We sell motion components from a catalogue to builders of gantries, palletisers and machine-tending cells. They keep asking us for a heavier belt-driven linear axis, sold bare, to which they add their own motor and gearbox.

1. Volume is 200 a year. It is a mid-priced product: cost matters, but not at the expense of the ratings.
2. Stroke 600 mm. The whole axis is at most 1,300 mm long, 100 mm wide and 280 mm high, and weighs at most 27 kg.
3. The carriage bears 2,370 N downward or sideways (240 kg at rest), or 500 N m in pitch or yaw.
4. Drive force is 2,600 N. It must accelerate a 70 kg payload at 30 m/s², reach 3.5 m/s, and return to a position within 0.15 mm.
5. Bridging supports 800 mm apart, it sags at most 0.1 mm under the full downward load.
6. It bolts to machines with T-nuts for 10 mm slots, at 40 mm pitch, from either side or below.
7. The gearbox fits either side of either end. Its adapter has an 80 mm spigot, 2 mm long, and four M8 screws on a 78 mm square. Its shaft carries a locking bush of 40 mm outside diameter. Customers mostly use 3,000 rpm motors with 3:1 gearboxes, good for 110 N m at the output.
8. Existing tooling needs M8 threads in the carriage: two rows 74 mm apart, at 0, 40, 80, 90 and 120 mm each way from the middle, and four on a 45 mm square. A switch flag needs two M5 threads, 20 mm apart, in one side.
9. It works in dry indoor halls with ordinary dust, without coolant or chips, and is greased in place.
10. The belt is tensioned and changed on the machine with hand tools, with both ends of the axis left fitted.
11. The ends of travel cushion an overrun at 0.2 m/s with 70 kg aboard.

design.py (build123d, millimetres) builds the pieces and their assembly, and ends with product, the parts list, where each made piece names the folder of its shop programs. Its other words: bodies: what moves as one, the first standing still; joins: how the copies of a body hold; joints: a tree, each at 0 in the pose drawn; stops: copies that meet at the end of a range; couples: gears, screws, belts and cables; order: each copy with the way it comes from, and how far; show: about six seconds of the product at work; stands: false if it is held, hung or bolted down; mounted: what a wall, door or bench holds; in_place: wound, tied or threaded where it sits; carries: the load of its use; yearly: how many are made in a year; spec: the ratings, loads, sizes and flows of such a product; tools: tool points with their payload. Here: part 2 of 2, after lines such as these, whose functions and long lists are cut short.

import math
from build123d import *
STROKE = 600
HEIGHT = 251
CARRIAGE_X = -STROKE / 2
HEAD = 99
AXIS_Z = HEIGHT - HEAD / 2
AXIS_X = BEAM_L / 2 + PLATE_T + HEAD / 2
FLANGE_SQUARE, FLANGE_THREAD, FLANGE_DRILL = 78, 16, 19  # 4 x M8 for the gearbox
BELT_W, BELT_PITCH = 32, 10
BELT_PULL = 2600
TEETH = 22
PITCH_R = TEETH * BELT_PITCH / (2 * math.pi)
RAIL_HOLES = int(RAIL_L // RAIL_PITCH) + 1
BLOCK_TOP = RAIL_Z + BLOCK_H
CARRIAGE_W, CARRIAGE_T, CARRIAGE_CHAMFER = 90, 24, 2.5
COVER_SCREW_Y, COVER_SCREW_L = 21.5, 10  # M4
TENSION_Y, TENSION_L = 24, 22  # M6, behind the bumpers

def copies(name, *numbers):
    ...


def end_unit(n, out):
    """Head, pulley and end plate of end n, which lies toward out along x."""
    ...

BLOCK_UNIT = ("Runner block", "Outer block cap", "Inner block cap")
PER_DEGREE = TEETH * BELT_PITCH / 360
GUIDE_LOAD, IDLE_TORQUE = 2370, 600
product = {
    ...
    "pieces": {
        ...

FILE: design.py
        "Clamp screw": {"bought": f"ISO10642 M4x{COVER_SCREW_L}", "finish": "blackened steel"},
        "Tension screw": {"bought": f"ISO4026 M6x{TENSION_L}", "finish": "blackened steel"},
    },
    "bodies": {
        "frame": ["Beam-1"],
        "carriage": ["Carriage-1", *copies("Tension screw", *range(1, 5)), *copies("Clamp screw", *range(1, 17)),
                     *[f"{name}-{n}" for name in ("Carriage screw", "Carriage washer", "Block cap screw") for n in range(1, 9)],
                     *[f"{name}-{n}" for name in (*BLOCK_UNIT, "Grease nipple", "Toothed clamp", "Clamp plate") for n in (1, 2)]],
        **{body: [f"Pulley-{n}", *[f"{name}-{k}" for name in ("Guide washer", "Bearing inner ring", "Bearing balls") for k in (2 * n - 1, 2 * n)]]
           for n, body in ((1, "drive pulley"), (2, "idler pulley"))},
    },
    "joins": [
        *[[f"Bearing inner ring-{k}", f"Pulley-{(k + 1) // 2}", "press"] for k in range(1, 5)],
        *[[f"Dowel-{k}", f"Head-{(k + 1) // 2}", "press"] for k in range(1, 5)],
        *[[f"Circlip-{k}", f"Head-{(k + 1) // 2}", "snap"] for k in range(1, 5)],
    ],
    "joints": [
        {"name": "travel", "type": "slide", "on": "frame", "moves": "carriage", "at": [CARRIAGE_X, 0, BLOCK_TOP], "axis": [1, 0, 0], "range": [0, STROKE]},
        {"name": "drive", "type": "hinge", "on": "frame", "moves": "drive pulley", "at": [-AXIS_X, 0, AXIS_Z], "axis": [0, 1, 0]},
        {"name": "idler", "type": "hinge", "on": "frame", "moves": "idler pulley", "at": [AXIS_X, 0, AXIS_Z], "axis": [0, 1, 0]},
    ],
    "stops": [
        {"joint": "travel", "at": 0, "between": ["Carriage-1", "Bumper-1"]},
        {"joint": "travel", "at": STROKE, "between": ["Carriage-1", "Bumper-3"]},
    ],
    "couples": [
        {"follows": "travel", "drive": "drive", "ratio": PER_DEGREE, "between": ["Toothed clamp-1", "Pulley-1"], "belt": "Belt-1"},
        {"follows": "idler", "drive": "travel", "ratio": 1 / PER_DEGREE, "between": ["Pulley-2", "Toothed clamp-2"], "belt": "Belt-1"},
    ],
    "order": [
        {"put": ["Beam-1"]},
        {"put": ["Rail-1"], "from": [0, 0, 1], "travel": 10},
        {"put": copies("Rail screw", *range(1, RAIL_HOLES + 1)), "from": [0, 0, 1], "travel": 35},
        # Both runner blocks go on with their ground reference faces to the front
        *[{"put": [*[f"{name}-{n}" for name in BLOCK_UNIT], *copies("Block cap screw", *range(4 * n - 3, 4 * n + 1))], "from": [-1, 0, 0], "travel": travel}
          for n, travel in ((2, 320), (1, 120))],
        *[{"put": [f"Grease nipple-{n}"], "from": [out, 0, 0], "travel": 10} for n, out in ((1, -1), (2, 1))],
        *[{"put": copies("Anchor barrel", *pair), "from": [0, side, 0], "travel": 35} for pair, side in (((1, 4), -1), ((2, 3), 1))],
        *end_unit(1, -1),
        *end_unit(2, 1),
        # The cone screws are drawn to 12 N m, not to the usual torque of an M10, which the pins' necks do not bear
        *[{"put": copies("Cone screw", *pair), "from": [0, side, 0], "travel": 20} for pair, side in (((1, 4), -1), ((2, 3), 1))],
        {"put": copies("Toothed clamp", 1, 2), "from": [0, 0, 1], "travel": 30},
        # The belt is pushed in at an upper window; the heads' bores, the funnels and the duct lead its end round to the other
        {"put": ["Belt-1"], "in_place": "threaded"},
        {"put": copies("Clamp plate", 1, 2), "from": [0, 0, 1], "travel": 20},
        {"put": copies("Clamp screw", *range(1, 17)), "from": [0, 0, 1], "travel": 20},
        {"group": "carriage unit", "steps": [
            {"put": ["Carriage-1"]},
            *[{"put": copies("Tension screw", *pair), "from": [out, 0, 0], "travel": 30} for pair, out in (((1, 2), -1), ((3, 4), 1))]]},
        {"put": ["@carriage unit"], "from": [0, 0, 1], "travel": 40},
        # These go in snug, on degreased pads and block tops. At mid stroke a straight key then gives each tension screw two turns,
        # the front skirt is pushed against both runner blocks, and these are drawn to 8 N m: one step here
        *[{"put": [f"Carriage screw-{n}", f"Carriage washer-{n}"], "from": [0, 0, 1], "travel": 35} for n in range(1, 9)],
    ],
    "show": [
        {"move": {"drive": STROKE / PER_DEGREE}, "seconds": 2},
        {"move": {"drive": 0.3 * STROKE / PER_DEGREE}, "seconds": 1.5},
        {"move": {"drive": 0.7 * STROKE / PER_DEGREE}, "seconds": 1},
        {"move": {"drive": 0}, "seconds": 1.5},
    ],
    "tools": [{"on": "Carriage-1", "at": [CARRIAGE_X, 0, HEIGHT], "payload_kg": 240}],
    "carries": [{"on": ["Carriage-1"], "newtons": GUIDE_LOAD}],
    "stands": False,  # in use the beam is bolted to the machine by its slots
    "mounted": ["Beam-1"],
    "spec": {
        "size": [2 * AXIS_X + HEAD, CARRIAGE_W, HEIGHT],
        "grams": 23700,
        "mates": [["Head-1", f"holes {FLANGE_SQUARE}"], ["Head-2", f"holes {FLANGE_SQUARE}"]],
        # The motor is the customer's: "rated" is the torque that the pulley is made to take from it
        "work": [{"drive": "drive", "by": "motor", "out": "travel", "travel": TEETH * BELT_PITCH,  # in one turn
                  "newtons": BELT_PULL, "rated": round(BELT_PULL * PITCH_R + IDLE_TORQUE, -2)}],
        "loads": [{"on": "Carriage-1", "newtons": GUIDE_LOAD, "way": [0, 1, 0], "at": [CARRIAGE_X, 0, HEIGHT]},
                  {"joint": "drive", "newton_metres": round(BELT_PULL * PITCH_R / 1000)}],
    },
}
